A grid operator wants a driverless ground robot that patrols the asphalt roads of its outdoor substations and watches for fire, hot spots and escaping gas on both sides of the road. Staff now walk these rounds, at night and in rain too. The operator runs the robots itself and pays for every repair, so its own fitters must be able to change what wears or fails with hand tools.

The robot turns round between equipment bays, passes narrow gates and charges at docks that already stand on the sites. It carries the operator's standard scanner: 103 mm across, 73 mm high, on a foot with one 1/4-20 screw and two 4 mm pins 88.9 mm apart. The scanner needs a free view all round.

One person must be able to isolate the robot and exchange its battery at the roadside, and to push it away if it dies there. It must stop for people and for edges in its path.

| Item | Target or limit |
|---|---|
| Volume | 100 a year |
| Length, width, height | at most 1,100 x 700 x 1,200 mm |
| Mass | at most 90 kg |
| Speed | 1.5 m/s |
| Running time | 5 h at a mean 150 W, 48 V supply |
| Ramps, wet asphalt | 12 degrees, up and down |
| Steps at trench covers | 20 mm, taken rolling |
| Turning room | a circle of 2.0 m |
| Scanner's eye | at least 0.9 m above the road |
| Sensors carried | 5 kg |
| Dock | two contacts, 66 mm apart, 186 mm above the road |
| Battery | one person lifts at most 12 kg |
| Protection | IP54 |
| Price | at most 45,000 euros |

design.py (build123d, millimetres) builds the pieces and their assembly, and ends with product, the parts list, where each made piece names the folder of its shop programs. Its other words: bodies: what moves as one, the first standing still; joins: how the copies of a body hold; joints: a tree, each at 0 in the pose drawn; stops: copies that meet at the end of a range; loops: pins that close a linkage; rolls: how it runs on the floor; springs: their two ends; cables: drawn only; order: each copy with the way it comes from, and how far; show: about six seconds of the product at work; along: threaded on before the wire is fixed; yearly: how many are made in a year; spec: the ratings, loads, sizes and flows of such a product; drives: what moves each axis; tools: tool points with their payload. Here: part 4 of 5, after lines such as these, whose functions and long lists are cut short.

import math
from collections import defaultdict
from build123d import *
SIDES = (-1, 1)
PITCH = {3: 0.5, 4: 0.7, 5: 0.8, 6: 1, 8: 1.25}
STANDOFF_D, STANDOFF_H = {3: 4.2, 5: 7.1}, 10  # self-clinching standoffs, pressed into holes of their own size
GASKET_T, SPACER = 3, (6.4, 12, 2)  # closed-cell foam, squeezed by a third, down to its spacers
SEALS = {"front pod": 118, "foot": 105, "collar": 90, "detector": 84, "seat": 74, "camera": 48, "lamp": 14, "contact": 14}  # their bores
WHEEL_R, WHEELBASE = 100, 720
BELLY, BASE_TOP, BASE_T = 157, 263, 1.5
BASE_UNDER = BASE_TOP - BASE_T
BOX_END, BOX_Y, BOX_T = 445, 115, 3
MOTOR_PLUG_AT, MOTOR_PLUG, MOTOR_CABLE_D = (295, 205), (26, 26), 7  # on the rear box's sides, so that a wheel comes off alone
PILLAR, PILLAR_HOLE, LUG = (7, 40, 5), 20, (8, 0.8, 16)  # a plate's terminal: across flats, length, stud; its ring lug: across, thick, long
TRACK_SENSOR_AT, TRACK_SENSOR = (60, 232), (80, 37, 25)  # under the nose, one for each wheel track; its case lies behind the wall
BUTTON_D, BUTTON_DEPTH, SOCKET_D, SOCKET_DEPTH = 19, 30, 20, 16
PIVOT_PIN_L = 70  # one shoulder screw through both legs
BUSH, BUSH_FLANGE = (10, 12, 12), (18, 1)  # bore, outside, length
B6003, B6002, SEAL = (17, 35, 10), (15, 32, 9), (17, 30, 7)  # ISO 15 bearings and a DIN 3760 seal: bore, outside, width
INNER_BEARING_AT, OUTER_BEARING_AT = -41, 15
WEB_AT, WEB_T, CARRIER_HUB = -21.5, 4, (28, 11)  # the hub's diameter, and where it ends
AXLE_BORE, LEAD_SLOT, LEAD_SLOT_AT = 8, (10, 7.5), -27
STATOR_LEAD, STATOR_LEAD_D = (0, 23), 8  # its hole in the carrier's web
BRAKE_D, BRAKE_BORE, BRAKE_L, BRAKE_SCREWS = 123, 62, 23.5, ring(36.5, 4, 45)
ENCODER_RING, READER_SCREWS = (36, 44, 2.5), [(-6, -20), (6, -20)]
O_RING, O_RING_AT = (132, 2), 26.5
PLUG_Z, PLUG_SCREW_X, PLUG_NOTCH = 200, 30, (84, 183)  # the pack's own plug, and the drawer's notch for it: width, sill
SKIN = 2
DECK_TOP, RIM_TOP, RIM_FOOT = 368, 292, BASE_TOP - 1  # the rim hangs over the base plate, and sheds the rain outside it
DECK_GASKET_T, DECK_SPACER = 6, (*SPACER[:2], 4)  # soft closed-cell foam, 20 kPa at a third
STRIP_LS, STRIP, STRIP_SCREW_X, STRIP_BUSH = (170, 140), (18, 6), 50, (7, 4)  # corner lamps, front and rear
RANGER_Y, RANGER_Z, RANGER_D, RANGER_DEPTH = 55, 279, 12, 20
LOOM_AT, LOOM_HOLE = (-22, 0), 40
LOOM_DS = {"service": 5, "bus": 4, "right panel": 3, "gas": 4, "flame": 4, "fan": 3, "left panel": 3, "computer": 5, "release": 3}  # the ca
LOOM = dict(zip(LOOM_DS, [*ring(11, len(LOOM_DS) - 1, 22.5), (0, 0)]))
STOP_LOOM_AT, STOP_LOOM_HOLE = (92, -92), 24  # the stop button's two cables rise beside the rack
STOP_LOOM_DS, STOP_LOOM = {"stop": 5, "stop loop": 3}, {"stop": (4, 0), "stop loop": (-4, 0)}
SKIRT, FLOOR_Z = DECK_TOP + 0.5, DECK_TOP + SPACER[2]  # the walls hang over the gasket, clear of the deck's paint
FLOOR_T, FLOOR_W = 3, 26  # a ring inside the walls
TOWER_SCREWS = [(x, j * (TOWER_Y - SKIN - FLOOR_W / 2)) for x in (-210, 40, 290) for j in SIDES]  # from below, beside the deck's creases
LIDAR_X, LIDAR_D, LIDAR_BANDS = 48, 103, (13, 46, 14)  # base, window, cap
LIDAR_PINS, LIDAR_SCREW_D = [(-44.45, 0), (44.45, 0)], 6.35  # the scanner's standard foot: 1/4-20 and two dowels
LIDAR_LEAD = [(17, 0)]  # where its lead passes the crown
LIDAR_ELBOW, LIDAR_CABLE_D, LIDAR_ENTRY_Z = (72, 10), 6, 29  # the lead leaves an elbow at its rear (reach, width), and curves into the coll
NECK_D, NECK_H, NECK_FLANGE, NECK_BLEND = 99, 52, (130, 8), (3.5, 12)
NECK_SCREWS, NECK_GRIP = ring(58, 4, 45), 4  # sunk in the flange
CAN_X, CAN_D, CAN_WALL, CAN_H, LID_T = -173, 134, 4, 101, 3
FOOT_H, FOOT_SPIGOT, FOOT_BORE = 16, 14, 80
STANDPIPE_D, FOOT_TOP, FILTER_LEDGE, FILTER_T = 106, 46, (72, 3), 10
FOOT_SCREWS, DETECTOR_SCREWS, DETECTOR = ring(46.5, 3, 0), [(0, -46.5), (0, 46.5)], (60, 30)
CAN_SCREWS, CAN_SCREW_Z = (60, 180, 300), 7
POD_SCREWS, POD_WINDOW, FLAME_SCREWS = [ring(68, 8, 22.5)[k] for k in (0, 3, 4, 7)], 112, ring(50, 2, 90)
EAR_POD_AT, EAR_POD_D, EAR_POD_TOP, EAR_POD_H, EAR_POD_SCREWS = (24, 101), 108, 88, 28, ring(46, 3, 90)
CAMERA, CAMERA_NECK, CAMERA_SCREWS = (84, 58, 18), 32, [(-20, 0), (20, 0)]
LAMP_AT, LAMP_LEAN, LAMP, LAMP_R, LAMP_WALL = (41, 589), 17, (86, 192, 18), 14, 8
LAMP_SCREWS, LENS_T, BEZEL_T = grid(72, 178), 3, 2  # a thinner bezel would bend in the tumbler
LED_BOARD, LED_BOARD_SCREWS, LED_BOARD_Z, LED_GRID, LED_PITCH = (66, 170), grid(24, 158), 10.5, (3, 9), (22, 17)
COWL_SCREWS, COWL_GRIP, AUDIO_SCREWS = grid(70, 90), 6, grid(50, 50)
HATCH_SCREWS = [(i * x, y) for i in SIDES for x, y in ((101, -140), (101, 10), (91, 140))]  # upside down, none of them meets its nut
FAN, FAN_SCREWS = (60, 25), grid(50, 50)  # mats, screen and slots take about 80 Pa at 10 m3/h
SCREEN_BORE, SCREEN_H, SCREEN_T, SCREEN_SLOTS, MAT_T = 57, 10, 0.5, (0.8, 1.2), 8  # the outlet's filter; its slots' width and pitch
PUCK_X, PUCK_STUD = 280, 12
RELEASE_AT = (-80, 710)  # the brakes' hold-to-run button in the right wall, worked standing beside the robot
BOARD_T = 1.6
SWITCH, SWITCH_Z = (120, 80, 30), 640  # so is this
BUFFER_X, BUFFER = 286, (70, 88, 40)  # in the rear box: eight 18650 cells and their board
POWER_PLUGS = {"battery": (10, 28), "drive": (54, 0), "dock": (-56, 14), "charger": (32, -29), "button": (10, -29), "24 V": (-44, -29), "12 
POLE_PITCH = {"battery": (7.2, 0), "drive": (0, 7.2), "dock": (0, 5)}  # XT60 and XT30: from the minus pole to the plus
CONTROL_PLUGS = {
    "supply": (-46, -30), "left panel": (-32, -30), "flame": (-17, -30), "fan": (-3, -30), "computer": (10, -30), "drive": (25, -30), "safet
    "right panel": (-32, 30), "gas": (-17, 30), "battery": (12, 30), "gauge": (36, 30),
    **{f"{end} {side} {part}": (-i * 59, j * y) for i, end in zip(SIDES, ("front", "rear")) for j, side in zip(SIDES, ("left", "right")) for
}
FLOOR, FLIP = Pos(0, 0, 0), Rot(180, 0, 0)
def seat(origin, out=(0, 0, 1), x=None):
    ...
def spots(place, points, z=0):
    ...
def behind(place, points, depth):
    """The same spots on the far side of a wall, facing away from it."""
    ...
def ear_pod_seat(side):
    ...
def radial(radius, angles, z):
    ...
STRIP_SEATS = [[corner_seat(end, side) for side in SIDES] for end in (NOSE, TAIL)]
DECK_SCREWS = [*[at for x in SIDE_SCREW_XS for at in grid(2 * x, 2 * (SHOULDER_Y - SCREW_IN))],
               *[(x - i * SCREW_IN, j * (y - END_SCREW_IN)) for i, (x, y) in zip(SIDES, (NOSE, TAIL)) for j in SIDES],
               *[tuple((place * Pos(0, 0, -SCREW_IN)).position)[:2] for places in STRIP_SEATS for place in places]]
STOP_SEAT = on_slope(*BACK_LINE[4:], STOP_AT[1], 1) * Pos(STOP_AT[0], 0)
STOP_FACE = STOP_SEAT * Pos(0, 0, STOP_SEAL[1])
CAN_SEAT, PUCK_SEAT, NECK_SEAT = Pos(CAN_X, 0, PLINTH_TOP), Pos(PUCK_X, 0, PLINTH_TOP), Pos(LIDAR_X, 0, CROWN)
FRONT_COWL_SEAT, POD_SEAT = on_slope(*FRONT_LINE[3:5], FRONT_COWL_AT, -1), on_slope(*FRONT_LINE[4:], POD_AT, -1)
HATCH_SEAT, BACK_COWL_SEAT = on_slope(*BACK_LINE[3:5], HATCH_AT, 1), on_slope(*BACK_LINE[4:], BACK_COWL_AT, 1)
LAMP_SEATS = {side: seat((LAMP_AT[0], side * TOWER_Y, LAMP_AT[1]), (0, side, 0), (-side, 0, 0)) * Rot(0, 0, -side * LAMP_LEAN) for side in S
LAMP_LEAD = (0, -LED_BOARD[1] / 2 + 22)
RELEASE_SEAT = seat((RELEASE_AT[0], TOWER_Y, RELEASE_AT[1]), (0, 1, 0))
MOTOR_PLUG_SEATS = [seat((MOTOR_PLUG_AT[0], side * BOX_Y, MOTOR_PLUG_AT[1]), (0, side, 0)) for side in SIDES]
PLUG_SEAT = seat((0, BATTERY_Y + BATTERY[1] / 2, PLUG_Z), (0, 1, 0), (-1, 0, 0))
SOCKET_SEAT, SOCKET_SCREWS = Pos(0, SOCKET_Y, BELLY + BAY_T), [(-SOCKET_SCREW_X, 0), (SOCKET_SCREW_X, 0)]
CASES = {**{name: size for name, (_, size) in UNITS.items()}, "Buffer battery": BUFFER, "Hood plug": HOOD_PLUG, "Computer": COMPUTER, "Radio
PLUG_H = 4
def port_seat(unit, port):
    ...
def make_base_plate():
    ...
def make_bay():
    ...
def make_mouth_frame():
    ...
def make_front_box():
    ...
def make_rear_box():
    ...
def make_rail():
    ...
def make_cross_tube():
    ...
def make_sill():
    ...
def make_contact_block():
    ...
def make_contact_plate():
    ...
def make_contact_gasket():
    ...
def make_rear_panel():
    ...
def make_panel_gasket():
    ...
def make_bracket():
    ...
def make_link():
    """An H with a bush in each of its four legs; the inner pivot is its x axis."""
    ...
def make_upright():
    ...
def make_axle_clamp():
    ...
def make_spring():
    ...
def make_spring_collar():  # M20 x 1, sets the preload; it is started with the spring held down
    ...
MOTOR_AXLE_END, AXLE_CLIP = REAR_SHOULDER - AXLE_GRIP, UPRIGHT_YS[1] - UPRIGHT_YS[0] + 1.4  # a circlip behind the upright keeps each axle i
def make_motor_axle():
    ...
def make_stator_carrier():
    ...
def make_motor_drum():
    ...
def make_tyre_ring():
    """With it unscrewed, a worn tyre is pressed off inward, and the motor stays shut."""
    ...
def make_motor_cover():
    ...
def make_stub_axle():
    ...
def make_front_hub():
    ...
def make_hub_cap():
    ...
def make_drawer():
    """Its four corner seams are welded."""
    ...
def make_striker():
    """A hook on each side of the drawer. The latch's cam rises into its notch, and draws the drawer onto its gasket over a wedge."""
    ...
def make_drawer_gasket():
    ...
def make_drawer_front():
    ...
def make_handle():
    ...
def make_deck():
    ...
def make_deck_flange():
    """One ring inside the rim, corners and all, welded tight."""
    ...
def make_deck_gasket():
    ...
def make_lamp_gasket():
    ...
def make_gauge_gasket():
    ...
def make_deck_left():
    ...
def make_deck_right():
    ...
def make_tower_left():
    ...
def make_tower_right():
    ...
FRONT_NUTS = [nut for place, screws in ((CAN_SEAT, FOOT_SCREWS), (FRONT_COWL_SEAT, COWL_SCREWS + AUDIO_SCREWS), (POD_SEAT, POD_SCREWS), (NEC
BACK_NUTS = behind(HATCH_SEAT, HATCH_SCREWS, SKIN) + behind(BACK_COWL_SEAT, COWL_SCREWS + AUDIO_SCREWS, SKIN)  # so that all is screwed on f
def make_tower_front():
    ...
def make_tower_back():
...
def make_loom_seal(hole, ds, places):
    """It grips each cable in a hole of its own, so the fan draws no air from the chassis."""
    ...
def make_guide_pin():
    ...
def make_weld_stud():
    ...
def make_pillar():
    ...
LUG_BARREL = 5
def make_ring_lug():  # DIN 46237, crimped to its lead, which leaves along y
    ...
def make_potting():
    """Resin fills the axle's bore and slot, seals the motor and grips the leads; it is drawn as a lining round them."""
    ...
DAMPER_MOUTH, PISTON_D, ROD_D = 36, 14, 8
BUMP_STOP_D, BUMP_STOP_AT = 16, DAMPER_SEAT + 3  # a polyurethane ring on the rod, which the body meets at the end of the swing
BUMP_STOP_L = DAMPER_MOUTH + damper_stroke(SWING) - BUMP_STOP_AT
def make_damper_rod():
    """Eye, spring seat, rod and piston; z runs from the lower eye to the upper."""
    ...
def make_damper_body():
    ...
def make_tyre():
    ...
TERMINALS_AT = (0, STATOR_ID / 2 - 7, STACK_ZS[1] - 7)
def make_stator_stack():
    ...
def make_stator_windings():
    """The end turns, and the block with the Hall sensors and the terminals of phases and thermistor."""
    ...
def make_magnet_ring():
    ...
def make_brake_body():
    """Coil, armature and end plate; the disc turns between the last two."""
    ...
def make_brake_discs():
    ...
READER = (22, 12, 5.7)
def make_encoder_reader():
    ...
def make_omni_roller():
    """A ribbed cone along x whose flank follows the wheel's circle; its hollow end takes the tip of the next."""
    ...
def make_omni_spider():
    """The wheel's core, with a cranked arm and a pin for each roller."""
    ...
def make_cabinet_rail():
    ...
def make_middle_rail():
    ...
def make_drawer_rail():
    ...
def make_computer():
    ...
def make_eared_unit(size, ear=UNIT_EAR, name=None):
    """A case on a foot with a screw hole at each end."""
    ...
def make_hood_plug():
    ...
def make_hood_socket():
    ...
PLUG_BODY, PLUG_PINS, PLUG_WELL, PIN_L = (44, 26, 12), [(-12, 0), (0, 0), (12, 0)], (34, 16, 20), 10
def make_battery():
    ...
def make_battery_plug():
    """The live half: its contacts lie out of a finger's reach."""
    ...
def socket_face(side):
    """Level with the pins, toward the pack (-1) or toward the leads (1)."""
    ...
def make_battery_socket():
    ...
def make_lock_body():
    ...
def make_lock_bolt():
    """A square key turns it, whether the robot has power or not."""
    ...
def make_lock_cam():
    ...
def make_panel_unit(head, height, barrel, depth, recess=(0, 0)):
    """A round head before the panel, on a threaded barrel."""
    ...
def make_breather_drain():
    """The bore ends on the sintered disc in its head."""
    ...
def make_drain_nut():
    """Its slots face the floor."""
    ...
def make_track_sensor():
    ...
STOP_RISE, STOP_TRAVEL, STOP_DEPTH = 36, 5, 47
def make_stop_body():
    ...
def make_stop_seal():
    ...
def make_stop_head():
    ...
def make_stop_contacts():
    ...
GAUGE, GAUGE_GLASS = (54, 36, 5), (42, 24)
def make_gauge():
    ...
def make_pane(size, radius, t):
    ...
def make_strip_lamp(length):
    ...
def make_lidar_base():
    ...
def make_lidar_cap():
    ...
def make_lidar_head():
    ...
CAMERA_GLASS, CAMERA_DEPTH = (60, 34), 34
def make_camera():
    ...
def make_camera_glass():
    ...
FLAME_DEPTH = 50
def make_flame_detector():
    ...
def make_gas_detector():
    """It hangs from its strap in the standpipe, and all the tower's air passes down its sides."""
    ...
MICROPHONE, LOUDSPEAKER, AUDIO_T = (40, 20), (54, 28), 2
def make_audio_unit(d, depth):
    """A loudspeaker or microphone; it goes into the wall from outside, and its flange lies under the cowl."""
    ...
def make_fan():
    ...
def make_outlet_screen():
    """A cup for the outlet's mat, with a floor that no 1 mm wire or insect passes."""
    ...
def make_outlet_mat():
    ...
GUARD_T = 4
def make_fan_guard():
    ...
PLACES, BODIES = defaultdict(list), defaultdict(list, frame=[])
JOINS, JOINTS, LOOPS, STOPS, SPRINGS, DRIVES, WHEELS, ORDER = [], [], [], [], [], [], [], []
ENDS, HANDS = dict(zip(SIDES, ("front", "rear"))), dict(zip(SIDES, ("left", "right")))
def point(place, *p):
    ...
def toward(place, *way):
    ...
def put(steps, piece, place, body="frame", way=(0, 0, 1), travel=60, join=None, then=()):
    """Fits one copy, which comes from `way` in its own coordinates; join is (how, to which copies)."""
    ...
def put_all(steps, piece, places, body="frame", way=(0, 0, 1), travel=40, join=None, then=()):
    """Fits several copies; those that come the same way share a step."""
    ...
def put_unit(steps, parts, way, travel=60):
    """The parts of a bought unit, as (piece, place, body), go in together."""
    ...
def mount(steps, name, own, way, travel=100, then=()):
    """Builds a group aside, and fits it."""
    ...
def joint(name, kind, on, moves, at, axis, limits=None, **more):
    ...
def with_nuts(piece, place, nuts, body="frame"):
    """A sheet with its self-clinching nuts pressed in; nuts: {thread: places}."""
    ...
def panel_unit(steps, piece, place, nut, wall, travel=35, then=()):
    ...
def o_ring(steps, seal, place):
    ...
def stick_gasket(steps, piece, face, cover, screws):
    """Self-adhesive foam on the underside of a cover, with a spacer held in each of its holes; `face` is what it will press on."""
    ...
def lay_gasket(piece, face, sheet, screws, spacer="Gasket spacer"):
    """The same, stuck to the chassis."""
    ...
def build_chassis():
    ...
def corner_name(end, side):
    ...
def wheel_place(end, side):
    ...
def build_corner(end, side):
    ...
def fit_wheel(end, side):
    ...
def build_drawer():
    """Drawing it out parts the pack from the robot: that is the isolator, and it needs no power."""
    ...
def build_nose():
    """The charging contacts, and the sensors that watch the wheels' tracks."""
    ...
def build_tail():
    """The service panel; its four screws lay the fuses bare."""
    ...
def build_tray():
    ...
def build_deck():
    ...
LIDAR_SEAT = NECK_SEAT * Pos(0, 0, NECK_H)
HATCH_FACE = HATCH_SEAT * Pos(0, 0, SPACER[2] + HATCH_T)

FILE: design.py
def weld_tower():
    floor, steps = with_nuts("Tower floor", FLOOR, {5: spots(FLOOR, TOWER_SCREWS, FLOOR_Z + FLOOR_T)})
    strips = []
    for piece, nuts, way in (("Tower front", FRONT_NUTS, -1), ("Tower back", BACK_NUTS, 1)):
        name, own = with_nuts(piece, FLOOR, {4: nuts})
        mount(steps, piece.lower(), own, (way, 0, 0), 500)
        strips.append(name)
    JOINS.extend([[*strips, "weld"], *[[name, floor, "weld"] for name in strips]])  # TIG, dressed flush before painting
    for side, piece in zip(SIDES, ("Tower left", "Tower right")):
        name, own = with_nuts(piece, FLOOR, {4: behind(ear_pod_seat(side), EAR_POD_SCREWS, SKIN), 3: behind(LAMP_SEATS[side], LAMP_SCREWS, SKIN)})
        mount(steps, piece.lower(), own, (0, side, 0))
        JOINS.extend([name, other, "weld"] for other in (floor, *strips))  # the corner welds take in the side's cut edges, and are dressed to R0.5
        for plate in ("Toe plate", "Heel plate"):
            put(steps, plate, Pos(0, 0, FLOOR_Z + FLOOR_T / 2) * Rot(90 - 90 * side, 0, 0), way=(0, 1, 0), join=("weld", name))
    stick_gasket(steps, "Tower gasket", Pos(0, 0, DECK_TOP), floor, TOWER_SCREWS)
    return steps, strips[0]


def build_tower():
    steps, front = weld_tower()
    for piece, place in (("Microphone", BACK_COWL_SEAT), ("Loudspeaker", FRONT_COWL_SEAT)):
        put(steps, piece, place)
        put_all(steps, "Cap screw M4x8", spots(place, AUDIO_SCREWS, AUDIO_T))
        put(steps, "Cowl", place)
        put_all(steps, "Cap screw M4x12", spots(place, COWL_SCREWS, COWL_GRIP))

    put(steps, "Stop button seal", STOP_SEAT)
    head, body = put_unit(steps, [("Stop button head", STOP_FACE, "stop button"), ("Stop button body", STOP_FACE, "frame")], toward(STOP_SEAT, 0, 0, 1))
    put(steps, "Panel nut M22", STOP_SEAT * Pos(0, 0, -SKIN) * FLIP, travel=40, then=[(0, 0, -500)])
    put(steps, "Stop button contacts", STOP_FACE, way=(0, 0, -1), travel=20, then=[(0, 0, -500)])
    joint("stop button", "slide", "frame", "stop button", point(STOP_SEAT, 0, 0, 0), toward(STOP_SEAT, 0, 0, -1), [0, STOP_TRAVEL], holds_by=[head, body])

    put(steps, "Grommet", NECK_SEAT * Pos(*LIDAR_LEAD[0]), join=("snap", front))
    own = []
    collar = put(own, "Lidar collar", NECK_SEAT)
    put_all(own, "Dowel 4x10", spots(LIDAR_SEAT, LIDAR_PINS, -6), join=("press", collar))
    o_ring(own, "seat", LIDAR_SEAT)
    o_ring(own, "collar", NECK_SEAT * FLIP)
    bands = [LIDAR_SEAT * Pos(0, 0, sum(LIDAR_BANDS[:k])) for k in range(3)]
    base, _, _, head = put_unit(own, [*[(piece, place, "frame") for piece, place in zip(("Lidar base", "Lidar window", "Lidar cap"), bands)], ("Lidar head", bands[1] * Pos(0, 0, 1.5), "lidar head")], (0, 0, 1))
    put(own, "Lidar screw", NECK_SEAT * Pos(0, 0, NECK_CEILING) * FLIP)
    put(own, "Lead bush", NECK_SEAT * LIDAR_ENTRY * Pos(0, 0, -LEAD_BUSH_L), join=("press", collar))
    mount(steps, "lidar", own, (0, 0, 1))
    put_all(steps, "Cap screw M4x12", spots(NECK_SEAT, NECK_SCREWS, NECK_GRIP), travel=140)
    joint("lidar scan", "hinge", "frame", "lidar head", point(LIDAR_SEAT, 0, 0, 0), (0, 0, 1))
    DRIVES.append({"joint": "lidar scan", "by": [base, head], "rated": 0.02, "peak": 0.05, "speed": 7200})

    own, flange = [], POD_SEAT * Pos(0, 0, FLAME_AT)
    put(own, "Front pod", POD_SEAT)
    o_ring(own, "detector", flange * FLIP)
    o_ring(own, "front pod", POD_SEAT * FLIP)
    put(own, "Flame detector", flange, way=(0, 0, -1))
    put_all(own, "Tapping screw 3.5x13", behind(flange, FLAME_SCREWS, 3))
    mount(steps, "front pod", own, toward(POD_SEAT, 0, 0, 1))
    put_all(steps, "Cap screw M4x16", spots(POD_SEAT, POD_SCREWS, POD_GRIP), travel=70)

    for side, hand in HANDS.items():
        own, place = [], ear_pod_seat(side)
        face = place * Pos(0, 0, EAR_POD_H)
        put(own, "Side pod", place)
        o_ring(own, "camera", face)
        o_ring(own, "seat", place * FLIP)
        put_unit(own, [("Camera", face, "frame"), ("Camera glass", face * Pos(0, 0, CAMERA[2] - 3), "frame")], toward(place, 0, 0, 1))
        put_all(own, "Cap screw M3x10", behind(face, CAMERA_SCREWS, EAR_POD_WALL))
        mount(steps, hand + " pod", own, toward(place, 0, 0, 1))
        put_all(steps, "Cap screw M4x16", spots(place, EAR_POD_SCREWS, POD_GRIP))

        own, place = [], LAMP_SEATS[side]
        housing = put(own, "Lamp housing", place)
        o_ring(own, "lamp", place * Pos(*LAMP_LEAD) * FLIP)
        put(own, "LED board", place * Pos(0, 0, LED_BOARD_Z))
        put_all(own, "Tapping screw 2.9x9.5", spots(place, LED_BOARD_SCREWS, LED_BOARD_Z + BOARD_T))
        put(own, "Lamp lens", place * Pos(0, 0, LAMP[2]), join=("glue", housing))  # the lamp is sealed, and is changed as a whole
        mount(steps, hand + " lamp", own, (0, side, 0))
        put(steps, "Lamp bezel", place * Pos(0, 0, LAMP[2] + LENS_T))
        put_all(steps, "Button screw M3x30", spots(place, LAMP_SCREWS, LAMP[2] + LENS_T + BEZEL_T))

    panel_unit(steps, "Antenna", PUCK_SEAT, "Panel nut M12", SKIN)
    panel_unit(steps, "Release button", RELEASE_SEAT, "Panel nut M19", SKIN, 80, [(160, 0, 0), (0, 0, -360)])
    own = []
    foot = put(own, "Can foot", CAN_SEAT)
    o_ring(own, "foot", CAN_SEAT * FLIP)
    put(own, "Inlet filter", CAN_SEAT * Pos(0, 0, FILTER_LEDGE[1]), join=("press", foot))
    mount(steps, "can foot", own, (0, 0, 1), 60)
    put_all(steps, "Cap screw M4x16", spots(CAN_SEAT, FOOT_SCREWS, FOOT_GRIP), travel=60)
    put(steps, "Gas detector", CAN_SEAT * Pos(0, 0, FOOT_TOP), travel=40)
    put_all(steps, "Cap screw M4x12", spots(CAN_SEAT, DETECTOR_SCREWS, FOOT_TOP + 3))
    own, place = [], CAN_SEAT * Pos(0, 0, FOOT_H)
    can = put(own, "Can", place)
    put(own, "Can lid", place * Pos(0, 0, CAN_H - LID_T), join=("glue", can))
    mount(steps, "can", own, (0, 0, 1), 34, [(-30, 0, 0), (0, 0, 10), (-200, 0, 0)])
    put_all(steps, "Countersunk screw M3x12", [place * p for p in radial(CAN_D / 2 - 0.15, CAN_SCREWS, CAN_SCREW_Z)], travel=20)
    return steps


def build_hood():
    """After sixteen screws from below, deck and tower lift straight off their guide pins and their one plug, and lay the tray bare.
    The four at the shoulders are driven before the wheels go on; in service a short key fits the 59 mm over each wheel."""
    lay_gasket("Deck gasket", Pos(0, 0, BASE_TOP), "Base plate-1", DECK_SCREWS, "Deck spacer")
    steps = build_deck()
    mount(steps, "tower", build_tower(), (0, 0, 1), 360)
    put_all(steps, "Flanged screw M5x10", behind(FLOOR, TOWER_SCREWS, SKIN - DECK_TOP))
    mount(ORDER, "hood", steps, (0, 0, 1), 130)
    put_all(ORDER, "Flanged screw M5x12", behind(FLOOR, DECK_SCREWS, -BASE_UNDER), travel=200)

    inner = HATCH_SEAT * Pos(0, 0, SPACER[2])
    hatch, steps = with_nuts("Hatch", inner, {4: spots(HATCH_FACE, FAN_SCREWS) + behind(inner, COWL_SCREWS, 0)})
    screen = put(steps, "Outlet screen", inner * FLIP)
    put(steps, "Outlet mat", inner * Pos(0, 0, -SCREEN_T) * FLIP, join=("press", screen))
    put(steps, "Fan", inner * Pos(0, 0, -SCREEN_H) * FLIP)
    put(steps, "Fan guard", inner * Pos(0, 0, -SCREEN_H - FAN[1]) * FLIP)
    put_all(steps, "Cap screw M4x45", behind(inner, FAN_SCREWS, SCREEN_H + FAN[1] + GUARD_T), travel=60)
    put(steps, "Cowl", HATCH_FACE, join=("glue", hatch))  # bedded in sealant, as the fan's hole is open behind it
    put_all(steps, "Cap screw M4x12", spots(HATCH_FACE, COWL_SCREWS, COWL_GRIP))
    stick_gasket(steps, "Hatch gasket", HATCH_SEAT, hatch, HATCH_SCREWS)
    mount(ORDER, "hatch", steps, toward(HATCH_SEAT, 0, 0, 1))
    put_all(ORDER, "Button screw M4x10", spots(HATCH_FACE, HATCH_SCREWS))


CORNERS = [(end, side) for end in SIDES for side in SIDES]
build_chassis()
for corner in CORNERS:
    build_corner(*corner)
build_drawer()
build_nose()
build_tail()
build_tray()
build_hood()
for corner in CORNERS:
    fit_wheel(*corner)


# ---- Cables
# They are tied to adhesive mounts. None runs from the chassis to the hood, and those to the rear panel and the hatch have 200 mm to spare;

CABLES = []
PLUS, MINUS, SHEATH, SIGNAL, NETWORK = "red rubber", "blue rubber", "black rubber", "grey rubber", "green rubber"
UNDER_RUN, FLOOR_RUN, LOW_RUN, MID_RUN, HIGH_RUN, TOP_RUN = 275, 298, 326, 334, 343, 359  # the levels at which cables cross under the deck
PLINTH_RUN = 400


def course(d, *corners, body="frame"):
    """Points along straight runs, with each corner rounded to well over three diameters."""
    corners = [Vector(p) for p in corners]
    ways = [(b - a).normalized() for a, b in zip(corners, corners[1:])]
    marks = [(corners[0], ways[0])]
    for p, a, b in zip(corners[1:], ways, ways[1:]):
        half = math.radians(a.get_angle(b)) / 2
        if half > 0.01:
            back = d * max(3.7 * math.tan(half), 1)
            marks += [(p - a * back, a), (p + (b - a).normalized() * back * math.tan(half / 2), (a + b).normalized()), (p + b * back, b)]
    return [[body, [round(v, 3) for v in p], [round(v, 4) for v in way]] for p, way in marks + [(corners[-1], ways[-1])]]


def cable(d, finish, start, *corners_and_end, body="frame"):
    """From one stub over the corners to another."""
    *corners, end = corners_and_end
    CABLES.append({"d": d, "finish": finish, "through": course(d, *start, *corners, *end[::-1], body=body)})


def stub(place, length=0):
    """The end of a cable, which leaves its terminal straight."""
    return [point(place, 0, 0, 0), point(place, 0, 0, length)] if length else [point(place, 0, 0, 0)]


def rise(place, level):
    """Straight up or down to a level."""
    return stub(place, abs(level - place.position.Z))


def port(unit, name):
    return PLACES[unit][0] * port_seat(unit, name) * Pos(0, 0, PLUG_H)


def power(name, pole=0):
    u, v = POLE_PITCH.get(name, (0, 0))
    return PLACES["Power board"][0] * Pos(*POWER_PLUGS[name]) * Pos(pole * u / 2, pole * v / 2, BOARD_T)


def control(name):
    return PLACES["Control board"][0] * Pos(*CONTROL_PLUGS[name], BOARD_T)


def back_of(piece, depth, k=0, offset=(0, 0)):
    return PLACES[piece][k] * Pos(*offset, -depth) * FLIP


def stop_terminal(x):
    return STOP_FACE * seat((x, -15, 9 - STOP_DEPTH), (0, -1, 0))


def through_deck(name, below, above=PLINTH_RUN):
    x, y, _ = Vector(LOOM_AT) + Vector(LOOM[name])
    return (x, y, below), (x, y, above)


def run(level, *corners):
    return [(x, y, level) for x, y in corners]


def link(d, finish, one, other):
    """Straight between two plugs that face each other, each given as (unit, port)."""
    cable(d, finish, stub(port(*one)), stub(port(*other)))


def lay_power():
    leads, level = SOCKET_SEAT * socket_face(1), port("Contactor", "in").position.Z
    for pole, colour, lane, height in zip(SIDES, (MINUS, PLUS), (222, 207), (LOW_RUN - 20, FLOOR_RUN)):
        cable(4.5, colour, *[stub(PLUG_SEAT * Pos(8 * pole, 0, z)) for z in (-PLUG_WELL[2], 0)], body="drawer")
        x = 12 * pole
        cable(4.5, colour, [(x, leads.position.Y, PLUG_Z), (x, lane, PLUG_Z)], *run(height, (x, lane), (220, lane)), rise(power("battery", pole), height))
    cable(3, SIGNAL, *[stub(PLUG_SEAT * Pos(0, 0, z)) for z in (-PLUG_WELL[2], 0)], body="drawer")
    pilot = port("Hood socket", "battery")
    cable(3, SIGNAL, [(-24, leads.position.Y, PLUG_Z), (-24, 202, PLUG_Z)], *run(pilot.position.Z, (-24, 202), (-12, 110)), stub(pilot, 23))
    for pole, colour, lug in zip(SIDES, (PLUS, MINUS), PLACES["Ring lug"]):
        end = lug * seat((0, LUG[2], LUG_BARREL / 2), (0, 1, 0))
        y = lug.position.Y
        cable(4, colour, stub(end, 24), (-340, y, 240), *run(FLOOR_RUN, (-310, y), (-225, y)), *run(UNDER_RUN, (-180, y), (205, y)), (237, y, FLOOR_RUN - 4), (290, y, FLOOR_RUN - 4), rise(power("dock", -pole), 250))
    cable(4.5, PLUS, rise(power("drive", 1), level), stub(port("Contactor", "in"), 100))
    cable(4.5, PLUS, stub(port("Contactor", "out"), 20), (113, -20, HIGH_RUN + 2), rise(port("Servo drive", "plus"), HIGH_RUN + 2))
    cable(4.5, MINUS, rise(power("drive", -1), 280), (350, 30, 315), (290, 20, HIGH_RUN + 2), rise(port("Servo drive", "minus"), HIGH_RUN + 2))
    link(4, SHEATH, ("Precharge relay", "bypass"), ("Contactor", "bypass"))
    link(5, SHEATH, ("Servo drive", "resistor"), ("Brake resistor", "drive"))
    cable(5, SHEATH, rise(power("24 V"), 312), (330, -44, LOW_RUN), (280, -84, LOW_RUN - 10), stub(port("Converter 24 V", "in")))
    cable(5, SHEATH, rise(power("12 V"), 312), (330, -24, LOW_RUN - 8), (280, -10, LOW_RUN - 8), stub(port("Converter 12 V", "in"), 240))
    cable(5, SHEATH, stub(port("Converter 12 V", "out"), 20), stub(port("Hood socket", "supply"), 20))
    charger, button = back_of("Charge socket", SOCKET_DEPTH), back_of("Power button", BUTTON_DEPTH)
    cable(5, SHEATH, stub(charger), rise(power("charger"), charger.position.Z))
    cable(4, SHEATH, stub(button, 19), rise(power("button"), button.position.Z))
    service = port("Hood socket", "service")
    cable(5, NETWORK, stub(back_of("Service socket", SOCKET_DEPTH), 58), *run(MID_RUN, (375, -34), (280, -76)), (200, -76, service.position.Z), stub(service, 20))


def lay_stop_circuit():
    relay = lambda name: port("Safety relay", name)
    cable(4, SHEATH, stub(port("Converter 24 V", "out")), stub(relay("supply"), 15))
    link(4, SHEATH, ("Safety relay", "enable"), ("Servo drive", "enable"))
    cable(3, SHEATH, stub(relay("precharge"), 13), stub(port("Precharge relay", "enable"), 14))
    link(3, SHEATH, ("Precharge relay", "coil"), ("Contactor", "coil"))
    link(3, SIGNAL, ("Contactor", "mirror"), ("Safety relay", "mirror"))
    link(5, SIGNAL, ("Servo drive", "speed"), ("Safety relay", "speed"))
    link(4, SIGNAL, ("Hood socket", "safety"), ("Safety relay", "control"))
    link(5, SIGNAL, ("Hood socket", "stop"), ("Safety relay", "stop"))
    link(3, SIGNAL, ("Hood socket", "drive"), ("Servo drive", "bus"))
    cable(3, SIGNAL, stub(back_of("Reset button", BUTTON_DEPTH), 33), (386, -52, 290), (300, -56, relay("reset").position.Z), stub(relay("reset")))
    for k, (end, side) in enumerate(CORNERS):
        sensor, plug = back_of("Track sensor", TRACK_SENSOR[2], k), relay(corner_name(end, side) + " track")
        (x, y, level), track, lane = plug.position, sensor.position.Y, 126 + 4 * side
        if end < 0:
            cable(5, SIGNAL, stub(sensor, 92), *run(level + 3, (-325, track), (-200, lane), (x, lane)), stub(plug, 30))
        else:
            climb = [(350, 66, 300), (305, y + 24, LOW_RUN + 2)] if side > 0 else [(320, y - 8, LOW_RUN + 2)]
            cable(5, SIGNAL, stub(sensor, 19), (403, side * 70, 252), *climb, (250, y, LOW_RUN + 2), stub(plug, 20))


def lay_brake_release():
    """From the buffer battery over the key, the stop button's third contact and the hold-to-run button, all in series, to both brakes."""
    key = lambda x, y: stub(back_of("Brake release switch", BUTTON_DEPTH, 0, (x, y)), 10)
    relay, buffer, socket, plug = (lambda name, unit=unit: port(unit, name) for unit in ("Safety relay", "Buffer battery", "Hood socket", "Hood plug"))
    left, right = (back_of("Motor connector", SOCKET_DEPTH, k, (6.5, 0)) for k in range(2))
    cable(3, SHEATH, stub(relay("buffer"), 20), (260, -45, FLOOR_RUN), rise(buffer("charge"), FLOOR_RUN))
    cable(3, SHEATH, key(0, -3), (370, 0, 222), rise(buffer("out"), 222))
    cable(3, SIGNAL, key(-4, 3), (364, -8, 235), (364, -8, 285), (280, -44, relay("release").position.Z), stub(relay("release")))
    cable(3, SHEATH, key(4, 3), (356, 2, 240), (356, 2, 300), *run(MID_RUN, (325, 4), (250, 12)), (210, 12, socket("key").position.Z), stub(socket("key"), 16))
    level = plug("release").position.Z
    cable(3, SHEATH, stub(plug("release"), 16), *through_deck("release", level, RELEASE_AT[1]), stub(back_of("Release button", BUTTON_DEPTH), 20))
    cable(3, SHEATH, stub(socket("brakes"), 22), (210, 18, socket("brakes").position.Z), *run(MID_RUN, (240, 30), (310, 45)), (310, 55, MOTOR_PLUG_AT[1] + 4), stub(right * Pos(0, 4), 24))
    cable(3, SHEATH, stub(right, 24), *run(MOTOR_PLUG_AT[1] + 3, (320, 50), (320, -50)), stub(left, 24))

def lay_motor(side, connector):
    """One cable for phases, thermistor, Hall sensors, encoder and brake. It loops from the box's side under the link to the
    axle, no lower than its clamp, and parts in the axle. Its plug is wired last, once it has passed bearing and seal."""
    d, at, upright = MOTOR_CABLE_D, wheel_place(1, side), corner_name(1, side) + " upright"
    drive, inside = port("Servo drive", HANDS[side] + " motor"), connector * Pos(0, 0, -SOCKET_DEPTH) * FLIP
    x, _, z = connector.position
    cable(d, SHEATH, stub(drive, 125 if side < 0 else 90), (x, side * (BOX_Y - SOCKET_DEPTH - 27), drive.position.Z), stub(inside, 27))
    fork = INNER_BEARING_AT - 4
    fixed = course(d, *stub(connector * Pos(0, 0, MOTOR_PLUG[1]), 2))
    slack = [["frame", [x - 25, side * 182, z - 50], [-0.2, 0, -0.98]], ["frame", [x + 25, side * 145, WHEEL_R - 10], [1, 0, 0]]]
    moving = course(d, point(at, 0, 0, MOTOR_AXLE_END - 3), point(at, 0, 0, fork), body=upright)
    CABLES.append({"d": d, "finish": SHEATH, "through": [*fixed, *slack, *moving]})
    level, lane, reader_y, (_, hole), (_, y, top) = WEB_AT - 4.3, 16, READER_SCREWS[0][1], STATOR_LEAD, TERMINALS_AT
    leads = ((3, PLUS, [(0, 0, fork), (0, 0, LEAD_SLOT_AT + 0.5), (0, hole, LEAD_SLOT_AT + 0.5), (0, hole, WEB_AT + 12), (0, y, top - 12), (0, y, top)]),
             (1.4, SHEATH, [(-2.3, 0, fork), (-2.3, 0, level), (-2.3, lane, level), (-math.sqrt(BRAKE_BORE**2 / 4 - lane**2), lane, level)]),
             (1.4, SIGNAL, [(2.3, 0, fork), (2.3, 0, level), (2.3, lane, level), (18, lane, level), (18, reader_y, level), (READER[0] / 2, reader_y, level)]))
    for size, colour, corners in leads:
        CABLES.append({"d": size, "finish": colour, "through": course(size, *[point(at, *p) for p in corners], body=upright)})


def lay_deck():
    plug = lambda name: port("Hood plug", name)
    for name, d, finish, lane in (("supply", 5, SHEATH, -50), ("drive", 3, SIGNAL, -56), ("safety", 4, SIGNAL, -62), ("battery", 3, SIGNAL, 48)):
        x, level = control(name).position.X, MID_RUN if name == "supply" else LOW_RUN + 3 * (name != "safety")
        cable(d, finish, rise(control(name), level), (x + 25, lane, level), (-100, lane, level), (-55, plug(name).position.Y, plug(name).position.Z), stub(plug(name)))
    for name, finish, terminal in (("stop", SIGNAL, 5), ("stop loop", SHEATH, -10)):  # up the tower's left wall, clear of the hatch's window
        start, x, y = plug(name), STOP_LOOM_AT[0] + STOP_LOOM[name][0], STOP_LOOM_AT[1]
        cable(STOP_LOOM_DS[name], finish, stub(start, x - start.position.X), (x, y, start.position.Z), (x, y, PLINTH_RUN),
              (x + 20, y - 26, 480), (x + 20, y - 26, 740), stub(stop_terminal(terminal), 15))
    for k, (end, side) in enumerate(CORNERS):
        name, lamp = corner_name(end, side), STRIP_SEATS[end > 0][side > 0] * Pos(0, 0, -STRIP_BUSH[1]) * FLIP
        for part, last, lane, turn in (("lamp", lamp, 76, 130), ("ranger", back_of("Ranger", RANGER_DEPTH, k), 68, 68)):
            aft = run(TOP_RUN, (-70, side * lane), (260, side * lane)) if end > 0 else []
            cable(3, SIGNAL, rise(control(f"{name} {part}"), HIGH_RUN - 2 * (end > 0)), *aft, (end * 345, side * turn, MID_RUN + 10 * (end > 0) - 12 * (end < 0)), stub(last, 30))
    cable(3, SIGNAL, rise(control("gauge"), MID_RUN), (-200, 58, MID_RUN), *run(TOP_RUN, (-110, 58), (330, 58)), (400, 44, 300), (410, 30, 280), stub(back_of("Gauge", 12), 16))


def from_board(name, loom, lane, above=PLINTH_RUN, level=MID_RUN):
    """From a plug of the control board, along its lane and up through the deck."""
    x, y, _ = control(name).position
    return rise(control(name), level), *run(level, (x + abs(y - lane), lane), (-60, lane)), *through_deck(loom, level, above)


def lay_tower():
    computer, switch, plug = (lambda name, unit=unit: port(unit, name) for unit in ("Computer", "Radio switch", "Hood plug"))
    level = plug("computer").position.Z
    cable(5, SHEATH, stub(plug("computer"), 20), (10, 16, level), *through_deck("computer", level), (30, -30, PLINTH_RUN), stub(computer("supply"), 21))
    cable(5, NETWORK, stub(plug("service"), 30), (8, 26, level), *through_deck("service", level, 450), (20, 110, 560), stub(switch("service"), 46))
    cable(5, SHEATH, stub(computer("switch"), 24), stub(switch("supply"), 24))
    cable(5, NETWORK, stub(computer("network"), 24), stub(switch("network"), 24))
    cable(4, SIGNAL, *from_board("computer", "bus", 2, level=LOW_RUN), stub(computer("bus"), 21))
    cable(3, SIGNAL, *from_board("fan", "fan", -6, PLINTH_RUN + 7, LOW_RUN), (150, -2, PLINTH_RUN + 7), stub(HATCH_SEAT * seat((12, -FAN[0] / 2, -8 - SCREEN_H), (0, -1, 0)), 70))
    cable(4, SIGNAL, *from_board("flame", "flame", -11, 790), stub(back_of("Flame detector", FLAME_DEPTH), 30))
    cable(4, SIGNAL, *from_board("gas", "gas", 9), rise(back_of("Gas detector", DETECTOR[1]), PLINTH_RUN))
    for k, (side, hand) in enumerate(HANDS.items()):
        cable(3, SHEATH, *from_board(hand + " panel", hand + " panel", 18 * side, 414), (-8, side * 110, 414), stub(back_of("LED board", 0, k, LAMP_LEAD), 35))
        cable(5, NETWORK, stub(switch(hand + " camera"), 110), stub(back_of("Camera", CAMERA_DEPTH, k), 40))
    crown = [point(NECK_SEAT, *LIDAR_LEAD[0], z) for z in (-40, LIDAR_ENTRY_Z)]
    cable(LIDAR_CABLE_D, SHEATH, stub(switch("lidar"), 130), *crown, stub(back_of("Lidar base", 0, 0, (LIDAR_ELBOW[0], 0)), NECK_H - LIDAR_ENTRY_Z))
    cable(3, SIGNAL, stub(computer("microphone"), 56), (90, 110, 760), stub(back_of("Microphone", MICROPHONE[1]), 14))
    cable(3, SHEATH, stub(computer("speaker"), 50), (20, -110, 600), stub(back_of("Loudspeaker", LOUDSPEAKER[1]), 25))
    cable(3, SHEATH, stub(back_of("Antenna", 14), 19), (150, -100, PLINTH_RUN - 8), (130, -100, 600), stub(switch("antenna"), 36))


lay_power()
lay_stop_circuit()
lay_brake_release()
for side_and_connector in zip(SIDES, MOTOR_PLUG_SEATS):
    lay_motor(*side_and_connector)
lay_deck()
lay_tower()


def copies(piece, shape):
    return [place * shape for place in PLACES[piece]]


if __name__ == "__main__":
    assembly = Compound(children=[
        *copies("Base plate", make_base_plate()),  # Base plate
        *copies("Bay", make_bay()),  # Bay
        *copies("Mouth frame", make_mouth_frame()),  # Mouth frame
        *copies("Front box", make_front_box()),  # Front box
        *copies("Rear box", make_rear_box()),  # Rear box
        *copies("Rail", make_rail()),  # Rail
        *copies("Cross tube", make_cross_tube()),  # Cross tube
        *copies("Sill", make_sill()),  # Sill
        *copies("Contact block", make_contact_block()),  # Contact block
        *copies("Contact plate", make_contact_plate()),  # Contact plate
        *copies("Contact gasket", make_contact_gasket()),  # Contact gasket
        *copies("Rear panel", make_rear_panel()),  # Rear panel
        *copies("Panel gasket", make_panel_gasket()),  # Panel gasket
        *copies("Bracket", make_bracket()),  # Bracket
        *copies("Link", make_link()),  # Link
        *copies("Upright", make_upright()),  # Upright
        *copies("Axle clamp", make_axle_clamp()),  # Axle clamp
        *copies("Spring", make_spring()),  # Spring
        *copies("Spring collar", make_spring_collar()),  # Spring collar
        *copies("Motor axle", make_motor_axle()),  # Motor axle
        *copies("Stator carrier", make_stator_carrier()),  # Stator carrier
        *copies("Motor drum", make_motor_drum()),  # Motor drum
        *copies("Motor cover", make_motor_cover()),  # Motor cover
        *copies("Tyre ring", make_tyre_ring()),  # Tyre ring
        *copies("Stub axle", make_stub_axle()),  # Stub axle
        *copies("Front hub", make_front_hub()),  # Front hub
        *copies("Hub cap", make_hub_cap()),  # Hub cap
        *copies("Drawer", make_drawer()),  # Drawer
        *copies("Striker", make_striker()),  # Striker
        *copies("Drawer front", make_drawer_front()),  # Drawer front
        *copies("Drawer gasket", make_drawer_gasket()),  # Drawer gasket
        *copies("Handle", make_handle()),  # Handle
        *copies("Deck", make_deck()),  # Deck
        *copies("Deck left", make_deck_left()),  # Deck left
        *copies("Deck right", make_deck_right()),  # Deck right
        *copies("Deck flange", make_deck_flange()),  # Deck flange
        *copies("Deck gasket", make_deck_gasket()),  # Deck gasket
        *copies("Lamp gasket", make_lamp_gasket()),  # Lamp gasket
        *copies("Gauge gasket", make_gauge_gasket()),  # Gauge gasket
        *copies("Tower left", make_tower_left()),  # Tower left
        *copies("Tower right", make_tower_right()),  # Tower right
        *copies("Tower front", make_tower_front()),  # Tower front
        *copies("Tower back", make_tower_back()),  # Tower back
        *copies("Tower floor", make_tower_floor()),  # Tower floor
        *copies("Toe plate", make_toe_plate()),  # Toe plate
        *copies("Heel plate", make_heel_plate()),  # Heel plate
        *copies("Hatch", make_hatch()),  # Hatch
        *copies("Hatch gasket", make_hatch_gasket()),  # Hatch gasket
        *copies("Tower gasket", make_tower_gasket()),  # Tower gasket
        *copies("Rack", make_rack()),  # Rack
        *copies("Tray", make_tray()),  # Tray
        *copies("Lidar collar", make_lidar_collar()),  # Lidar collar
        *copies("Can foot", make_can_foot()),  # Can foot
        *copies("Can", make_can()),  # Can
        *copies("Can lid", make_can_lid()),  # Can lid
        *copies("Front pod", make_front_pod()),  # Front pod
        *copies("Side pod", make_side_pod()),  # Side pod
        *copies("Cowl", make_cowl()),  # Cowl
        *copies("Lamp housing", make_lamp_housing()),  # Lamp housing
        *copies("Lamp lens", make_lamp_lens()),  # Lamp lens
        *copies("Lamp bezel", make_lamp_bezel()),  # Lamp bezel
        *copies("LED board", make_led_board()),  # LED board
        *copies("Power board", make_power_board()),  # Power board
        *copies("Control board", make_control_board()),  # Control board
        *copies("Cap screw M3x6", make_cap_screw(3, 6)),  # Cap screw M3x6
        *copies("Cap screw M3x10", make_cap_screw(3, 10)),  # Cap screw M3x10
        *copies("Cap screw M4x8", make_cap_screw(4, 8)),  # Cap screw M4x8
        *copies("Cap screw M4x12", make_cap_screw(4, 12)),  # Cap screw M4x12
        *copies("Cap screw M4x16", make_cap_screw(4, 16)),  # Cap screw M4x16
        *copies("Cap screw M4x20", make_cap_screw(4, 20)),  # Cap screw M4x20
        *copies("Cap screw M4x45", make_cap_screw(4, 45)),  # Cap screw M4x45
        *copies("Cap screw M5x20", make_cap_screw(5, 20)),  # Cap screw M5x20
        *copies("Cap screw M5x25", make_cap_screw(5, 25)),  # Cap screw M5x25
        *copies("Cap screw M8x25", make_cap_screw(8, 25)),  # Cap screw M8x25
        *copies("Button screw M3x30", make_button_screw(3, 30)),  # Button screw M3x30
        *copies("Button screw M4x6", make_button_screw(4, 6)),  # Button screw M4x6
        *copies("Button screw M4x10", make_button_screw(4, 10)),  # Button screw M4x10
        *copies("Button screw M4x12", make_button_screw(4, 12)),  # Button screw M4x12
        *copies("Button screw M5x12", make_button_screw(5, 12)),  # Button screw M5x12
        *copies("Button screw M5x16", make_button_screw(5, 16)),  # Button screw M5x16
        *copies("Button screw M8x8", make_button_screw(8, 8)),  # Button screw M8x8
        *copies("Countersunk screw M3x12", make_countersunk_screw(3, 12)),  # Countersunk screw M3x12
        *copies("Tapping screw 2.9x9.5", make_tapping_screw(2.9, 9.5)),  # Tapping screw 2.9x9.5
        *copies("Tapping screw 3.5x13", make_tapping_screw(3.5, 13)),  # Tapping screw 3.5x13
        *copies("Flanged screw M5x8", make_button_screw(5, 8, 11.8)),  # Flanged screw M5x8
        *copies("Flanged screw M5x10", make_button_screw(5, 10, 11.8)),  # Flanged screw M5x10
        *copies("Flanged screw M5x12", make_button_screw(5, 12, 11.8)),  # Flanged screw M5x12
        *copies("Flanged screw M5x16", make_button_screw(5, 16, 11.8)),  # Flanged screw M5x16
        *copies("Clinch nut M3", make_clinch_nut(3)),  # Clinch nut M3
        *copies("Clinch nut M4", make_clinch_nut(4)),  # Clinch nut M4
        *copies("Clinch nut M5", make_clinch_nut(5)),  # Clinch nut M5
        *copies("Set screw M3x5", make_set_screw(3, 5)),  # Set screw M3x5
        *copies("Lidar screw", make_cap_screw(LIDAR_SCREW_D, 16)),  # Lidar screw
        *copies("Shoulder screw 10x70", make_shoulder_screw(BUSH[0], PIVOT_PIN_L)),  # Shoulder screw 10x70
        *copies("Shoulder screw 8x40", make_shoulder_screw(8, 40)),  # Shoulder screw 8x40
        *copies("Lock nut M6", make_lock_nut(6)),  # Lock nut M6
        *copies("Lock nut M8", make_lock_nut(8)),  # Lock nut M8
        *copies("Flange nut M8", make_nut(8, 13, 8, 17.9)),  # Flange nut M8
        *copies("Flange nut M5", make_nut(5, 8, 5, 11.8)),  # Flange nut M5
        *copies("Weld stud M5x10", make_weld_stud()),  # Weld stud M5x10
        *copies("Panel nut M12", make_nut(12, 15, 3)),  # Panel nut M12
        *copies("Panel nut M19", make_nut(19, 22, 3)),  # Panel nut M19
        *copies("Panel nut M20", make_nut(20, 23, 3)),  # Panel nut M20
        *copies("Panel nut M22", make_nut(22, 25, 4)),  # Panel nut M22
        *copies("Rivet nut M5", make_rivet_nut()),  # Rivet nut M5
        *copies("Standoff M3x10", make_sleeve(3, STANDOFF_D[3], STANDOFF_H)),  # Standoff M3x10
        *copies("Standoff M5x10", make_sleeve(5, STANDOFF_D[5], STANDOFF_H)),  # Standoff M5x10
        *copies("Guide pin", make_guide_pin()),  # Guide pin
        *copies("Terminal pillar", make_pillar()),  # Terminal pillar
        *copies("Ring lug", make_ring_lug()),  # Ring lug
        *copies("Dowel 4x10", make_dowel(4, 10)),  # Dowel 4x10
        *copies("Gasket spacer", make_sleeve(*SPACER)),  # Gasket spacer
        *copies("Deck spacer", make_sleeve(*DECK_SPACER)),  # Deck spacer
        *copies("Key", make_key()),  # Key
        *copies("Circlip 17", make_circlip(17)),  # Circlip 17
        *copies("Circlip 15", make_circlip(15)),  # Circlip 15
        *copies("Bush", make_bush()),  # Bush
        *copies("Bearing 6002 inner", make_inner_ring(B6002)),  # Bearing 6002 inner
        *copies("Bearing 6002 outer", make_outer_ring(B6002)),  # Bearing 6002 outer
        *copies("Bearing 6003 inner", make_inner_ring(B6003)),  # Bearing 6003 inner
        *copies("Bearing 6003 outer", make_outer_ring(B6003)),  # Bearing 6003 outer
        *copies("Shaft seal", make_shaft_seal()),  # Shaft seal
        *copies("O-ring 132x2", make_o_ring(*O_RING)),  # O-ring 132x2
        *copies("O-ring 118x3", make_o_ring(SEALS["front pod"])),  # O-ring 118x3
        *copies("O-ring 105x3", make_o_ring(SEALS["foot"])),  # O-ring 105x3
        *copies("O-ring 90x3", make_o_ring(SEALS["collar"])),  # O-ring 90x3
        *copies("O-ring 84x3", make_o_ring(SEALS["detector"])),  # O-ring 84x3
        *copies("O-ring 74x3", make_o_ring(SEALS["seat"])),  # O-ring 74x3
        *copies("O-ring 48x3", make_o_ring(SEALS["camera"])),  # O-ring 48x3
        *copies("O-ring 14x3", make_o_ring(SEALS["lamp"])),  # O-ring 14x3
        *copies("Potting", make_potting()),  # Potting
        *copies("Motor connector", make_panel_unit(*MOTOR_PLUG, SOCKET_D, SOCKET_DEPTH)),  # Motor connector
        *copies("Inlet filter", make_sleeve(LOOM_DS["gas"], FOOT_BORE + 1, FILTER_T)),  # Inlet filter
        *copies("Outlet screen", make_outlet_screen()),  # Outlet screen
        *copies("Outlet mat", make_outlet_mat()),  # Outlet mat
        *copies("Grommet", make_grommet(LOOM_HOLE, 32, SKIN)),  # Grommet
        *copies("Lead bush", make_sleeve(LIDAR_CABLE_D, LIDAR_PLUG_D + 1, LEAD_BUSH_L)),  # Lead bush
        *copies("Loom seal", make_loom_seal(LOOM_HOLE, LOOM_DS, LOOM)),  # Loom seal
        *copies("Stop cable seal", make_loom_seal(STOP_LOOM_HOLE, STOP_LOOM_DS, STOP_LOOM)),  # Stop cable seal
        *copies("Breather drain", make_breather_drain()),  # Breather drain
        *copies("Drain nut", make_drain_nut()),  # Drain nut
        *copies("Damper body", make_damper_body()),  # Damper body
        *copies("Damper rod", make_damper_rod()),  # Damper rod
        *copies("Damper bump stop", make_sleeve(ROD_D, BUMP_STOP_D, BUMP_STOP_L)),  # Damper bump stop
        *copies("Tyre", make_tyre()),  # Tyre
        *copies("Stator stack", make_stator_stack()),  # Stator stack
        *copies("Stator windings", make_stator_windings()),  # Stator windings
        *copies("Magnet ring", make_magnet_ring()),  # Magnet ring
        *copies("Brake body", make_brake_body()),  # Brake body
        *copies("Brake discs", make_brake_discs()),  # Brake discs
        *copies("Encoder reader", make_encoder_reader()),  # Encoder reader
        *copies("Encoder ring", make_sleeve(*ENCODER_RING)),  # Encoder ring
        *copies("Omni spider", make_omni_spider()),  # Omni spider
        *copies("Omni roller", make_omni_roller()),  # Omni roller
        *copies("Cabinet rail", make_cabinet_rail()),  # Cabinet rail
        *copies("Middle rail", make_middle_rail()),  # Middle rail
        *copies("Drawer rail", make_drawer_rail()),  # Drawer rail
        *copies("Battery", make_battery()),  # Battery
        *copies("Battery plug", make_battery_plug()),  # Battery plug
        *copies("Battery socket", make_battery_socket()),  # Battery socket
        *copies("Lock body", make_lock_body()),  # Lock body
        *copies("Lock bolt", make_lock_bolt()),  # Lock bolt
        *copies("Lock cam", make_lock_cam()),  # Lock cam
        *copies("Power button", make_panel_unit(22, 2.5, BUTTON_D, BUTTON_DEPTH, (15, 0.5))),  # Power button
        *copies("Reset button", make_panel_unit(22, 2.5, BUTTON_D, BUTTON_DEPTH, (15, 0.5))),  # Reset button
        *copies("Brake release switch", make_panel_unit(22, 5, BUTTON_D, BUTTON_DEPTH, (8, 4))),  # Brake release switch
        *copies("Release button", make_panel_unit(22, 2.5, BUTTON_D, BUTTON_DEPTH, (15, 0.5))),  # Release button
        *copies("Charge socket", make_panel_unit(25, 9, SOCKET_D, SOCKET_DEPTH, (16, 7))),  # Charge socket
        *copies("Service socket", make_panel_unit(25, 9, SOCKET_D, SOCKET_DEPTH, (16, 7))),  # Service socket
        *copies("Servo drive", make_eared_unit(CASES["Servo drive"], name="Servo drive")),  # Servo drive
        *copies("Brake resistor", make_eared_unit(CASES["Brake resistor"], name="Brake resistor")),  # Brake resistor
        *copies("Converter 24 V", make_eared_unit(CASES["Converter 24 V"], name="Converter 24 V")),  # Converter 24 V
        *copies("Converter 12 V", make_eared_unit(CASES["Converter 12 V"], name="Converter 12 V")),  # Converter 12 V
        *copies("Contactor", make_eared_unit(CASES["Contactor"], name="Contactor")),  # Contactor
        *copies("Precharge relay", make_eared_unit(CASES["Precharge relay"], name="Precharge relay")),  # Precharge relay
        *copies("Safety relay", make_eared_unit(CASES["Safety relay"], name="Safety relay")),  # Safety relay
        *copies("Buffer battery", make_eared_unit(BUFFER, name="Buffer battery")),  # Buffer battery
        *copies("Hood socket", make_hood_socket()),  # Hood socket
        *copies("Hood plug", make_hood_plug()),  # Hood plug
        *copies("Front lamp", make_strip_lamp(STRIP_LS[0])),  # Front lamp
        *copies("Rear lamp", make_strip_lamp(STRIP_LS[1])),  # Rear lamp
        *copies("Ranger", make_panel_unit(17, 2.5, RANGER_D, RANGER_DEPTH, (12, 0.5))),  # Ranger
        *copies("Track sensor", make_track_sensor()),  # Track sensor
        *copies("Stop button body", make_stop_body()),  # Stop button body
        *copies("Stop button head", make_stop_head()),  # Stop button head
        *copies("Stop button contacts", make_stop_contacts()),  # Stop button contacts
        *copies("Stop button seal", make_stop_seal()),  # Stop button seal
        *copies("Gauge", make_gauge()),  # Gauge
        *copies("Gauge glass", make_pane(GAUGE_GLASS, 2, 0.8)),  # Gauge glass
        *copies("Computer", make_computer()),  # Computer
        *copies("Radio switch", make_eared_unit(SWITCH, name="Radio switch")),  # Radio switch
        *copies("Microphone", make_audio_unit(*MICROPHONE)),  # Microphone
        *copies("Loudspeaker", make_audio_unit(*LOUDSPEAKER)),  # Loudspeaker
        *copies("Lidar base", make_lidar_base()),  # Lidar base
        *copies("Lidar window", make_sleeve(LIDAR_D - 7, LIDAR_D - 2, LIDAR_BANDS[1])),  # Lidar window
        *copies("Lidar cap", make_lidar_cap()),  # Lidar cap
        *copies("Lidar head", make_lidar_head()),  # Lidar head
        *copies("Flame detector", make_flame_detector()),  # Flame detector
        *copies("Camera", make_camera()),  # Camera
        *copies("Camera glass", make_camera_glass()),  # Camera glass
        *copies("Antenna", make_panel_unit(40, 18, PUCK_STUD, 14)),  # Antenna
        *copies("Gas detector", make_gas_detector()),  # Gas detector
        *copies("Fan", make_fan()),  # Fan
        *copies("Fan guard", make_fan_guard()),  # Fan guard
    ])

SHEET, BAR = "aluminium 5052-H32", "aluminium 6061-T6"
RED, WHITE, GREY, ANODISED = "#d4141a paint", "#e4e9f2 paint", "#a4a9b0 paint", "black anodised"
BLACK, RUBBER, FOAM, STEEL = "black plastic", "black rubber", "black foam", "stainless steel"
MOTOR = "frameless outrunner torque motor 135 x 40, 27 slots, 30 poles, 48 V 300 W, 13 N m, 26 N m peak, Hall sensors and winding thermistor"
BRAKE = "flat spring-applied holding brake 16 N m, 24 V 22 W, 123 x 23.5, for a 50 hexagon"
ENCODER = "magnetic encoder ring and reader 44, 4096 lines, 5 V"
DAMPER = "oil damper with threaded body, 87 between eyes, stroke 18, 1200 N s/m, with a polyurethane bump stop of 80 Shore A"
OMNI = "omni wheel 200 mm, 9 nested rollers, 50 kg"
SLIDE = "telescopic rail 45 x 450 with M4 tapped members, end stops, and 30 N detents that hold it in and out, 45 kg a pair"
LOCK = "quarter-turn latch for a 22 mm hole with flats of 20 and a square key, with stops and a detent, IP65"
STOP = "emergency stop button 22 mm, 36 mm head, twist release, 3 NC, 24 V 3 A, with a lug against turning, IP66"
DISPLAY = "battery gauge display 12 V, for a 22 mm hole, IP65"
LIDAR = "16-line scanning lidar with its motor, 12 V 8 W, IP67"
CAMERAS = "visible and thermal camera 12 V 5 W, IP66"
DRAWER_JOINTS = ("drawer", "front slide", "rear slide")


def made(folder, material, finish, **more):
    return {"folder": folder, "material": material, "finish": finish, **more}


def standard(name):
    return {"bought": name, "finish": STEEL}


def bought(name, material, finish, grams, threads=None, **more):
    return {"bought": name, "material": material, "finish": finish, "grams": grams, **({"threads": threads} if threads else {}), **more}


def male(d, start, end, pitch=None):
    return [{"male": True, "d": d, "pitch": pitch or PITCH[d], "from": [0, 0, start], "to": [0, 0, end]}]


def female(d, points, start, end, pitch=None):
    return [{"male": False, "d": d, "pitch": pitch or PITCH[d], "from": [x, y, start], "to": [x, y, end]} for x, y in points]


product = {
    "name": "Substation patrol robot",
    "yearly": 100,
    "pieces": {  # the bearings have two rubber seals (2RS) and the wider play C3 for their tight seats, which their names here leave out
        "Base plate": made("base_plate", "steel DC01", GREY),
        "Bay": made("bay", "steel DC01", GREY),
        "Mouth frame": made("mouth_frame", "mild steel S235", GREY),
        "Front box": made("front_box", "mild steel S235", GREY),
        "Rear box": made("rear_box", "mild steel S235", GREY),
        "Rail": made("rail", "mild steel S235", GREY),
        "Cross tube": made("cross_tube", "mild steel S235", GREY),
        "Sill": made("sill", "mild steel S235", GREY),
        "Contact block": made("contact_block", "acetal (POM)", BLACK),
        "Contact plate": made("contact_plate", "copper", "nickel"),
        "Contact gasket": made("contact_gasket", "foam", FOAM),
        "Rear panel": made("rear_panel", SHEET, GREY),
        "Panel gasket": made("panel_gasket", "foam", FOAM),
        "Bracket": made("bracket", BAR, ANODISED),
        "Link": made("link", BAR, ANODISED),
        "Upright": made("upright", BAR, ANODISED),
        "Axle clamp": made("axle_clamp", "structural steel S355", "black paint"),
        "Spring": made("spring", "spring steel", "black paint"),
        "Spring collar": made("spring_collar", BAR, "aluminium"),
        "Motor axle": made("motor_axle", "stainless steel 303", "stainless steel"),
        "Stator carrier": made("stator_carrier", BAR, "aluminium"),
        "Motor drum": made("motor_drum", BAR, ANODISED),
        "Motor cover": made("motor_cover", BAR, ANODISED),
        "Tyre ring": made("tyre_ring", SHEET, ANODISED),
        "Stub axle": made("stub_axle", "stainless steel 303", "stainless steel"),
        "Front hub": made("front_hub", BAR, "#3a3a40 anodised"),
        "Hub cap": made("hub_cap", BAR, "#7c7e82 anodised"),
        "Drawer": made("drawer", "steel DC01", GREY),
        "Striker": made("striker", "mild steel S235", GREY),
        "Drawer front": made("drawer_front", "steel DC01", GREY),
        "Drawer gasket": made("drawer_gasket", "foam", FOAM),
        "Handle": made("handle", "stainless steel 304", "stainless steel"),
        "Deck": made("deck", SHEET, WHITE),
        "Deck left": made("deck_left", SHEET, WHITE),
        "Deck right": made("deck_right", SHEET, WHITE),
        "Deck flange": made("deck_flange", SHEET, WHITE),
        "Deck gasket": made("deck_gasket", "foam", FOAM),
        "Lamp gasket": made("lamp_gasket", "foam", FOAM),
        "Gauge gasket": made("gauge_gasket", "foam", FOAM),
        "Tower left": made("tower_left", SHEET, RED),
        "Tower right": made("tower_right", SHEET, RED),
        "Tower front": made("tower_front", SHEET, RED),
        "Tower back": made("tower_back", SHEET, RED),
        "Tower floor": made("tower_floor", SHEET, RED),
        "Toe plate": made("toe_plate", SHEET, RED),
        "Heel plate": made("heel_plate", SHEET, RED),
        "Hatch": made("hatch", SHEET, RED),
        "Hatch gasket": made("hatch_gasket", "foam", FOAM),
        "Tower gasket": made("tower_gasket", "foam", FOAM),
        "Rack": made("rack", SHEET, "aluminium"),
        "Tray": made("tray", SHEET, "aluminium"),
        "Lidar collar": made("lidar_collar", BAR, RED),
        "Can foot": made("can_foot", "acetal (POM)", BLACK),
        "Can": made("can", BAR, RED),
        "Can lid": made("can_lid", "acrylic", "white plastic"),
        "Front pod": made("front_pod", "PA12", RED),
        "Side pod": made("side_pod", "PA12", RED),
        "Cowl": made("cowl", "PA12", RED),
        "Lamp housing": made("lamp_housing", "PA12", "#4a0d10 paint"),
        "Lamp lens": made("lamp_lens", "acrylic", "#e8281e clear plastic"),
        "Lamp bezel": made("lamp_bezel", "stainless steel 304", "stainless steel"),
        "LED board": made("led_board", "FR4", "red"),
        "Power board": made("power_board", "FR4", "green"),
        "Control board": made("control_board", "FR4", "green"),
        "Cap screw M3x6": standard("ISO4762 M3x6"),
        "Cap screw M3x10": standard("ISO4762 M3x10"),
        "Cap screw M4x8": standard("ISO4762 M4x8"),
        "Cap screw M4x12": standard("ISO4762 M4x12"),
        "Cap screw M4x16": standard("ISO4762 M4x16"),
        "Cap screw M4x20": standard("ISO4762 M4x20"),
        "Cap screw M4x45": standard("ISO4762 M4x45"),
        "Cap screw M5x20": standard("ISO4762 M5x20"),
        "Cap screw M5x25": standard("ISO4762 M5x25"),
        "Cap screw M8x25": standard("ISO4762 M8x25"),
        "Button screw M3x30": standard("ISO7380 M3x30"),
        "Button screw M4x6": standard("ISO7380 M4x6"),
        "Button screw M4x10": standard("ISO7380 M4x10"),
        "Button screw M4x12": standard("ISO7380 M4x12"),
        "Button screw M5x12": standard("ISO7380 M5x12"),
        "Button screw M5x16": standard("ISO7380 M5x16"),
        "Button screw M8x8": standard("ISO7380 M8x8"),
        "Countersunk screw M3x12": standard("ISO10642 M3x12"),
        "Tapping screw 2.9x9.5": standard("TAPPING 2.9x9.5"),
        "Tapping screw 3.5x13": standard("TAPPING 3.5x13"),
        "Flanged screw M5x8": bought("flanged button screw M5 x 8, ISO 7380-2, stainless", "stainless steel 304", STEEL, 2.3, male(5, 0, -8)),
        "Flanged screw M5x10": bought("flanged button screw M5 x 10, ISO 7380-2, stainless", "stainless steel 304", STEEL, 2.5, male(5, 0, -10)),
        "Flanged screw M5x12": bought("flanged button screw M5 x 12, ISO 7380-2, stainless", "stainless steel 304", STEEL, 2.8, male(5, 0, -12)),
        "Flanged screw M5x16": bought("flanged button screw M5 x 16, ISO 7380-2, stainless", "stainless steel 304", STEEL, 3.3, male(5, 0, -16)),
        "Clinch nut M3": {"bought": "CLINCH M3"},
        "Clinch nut M4": {"bought": "CLINCH M4"},
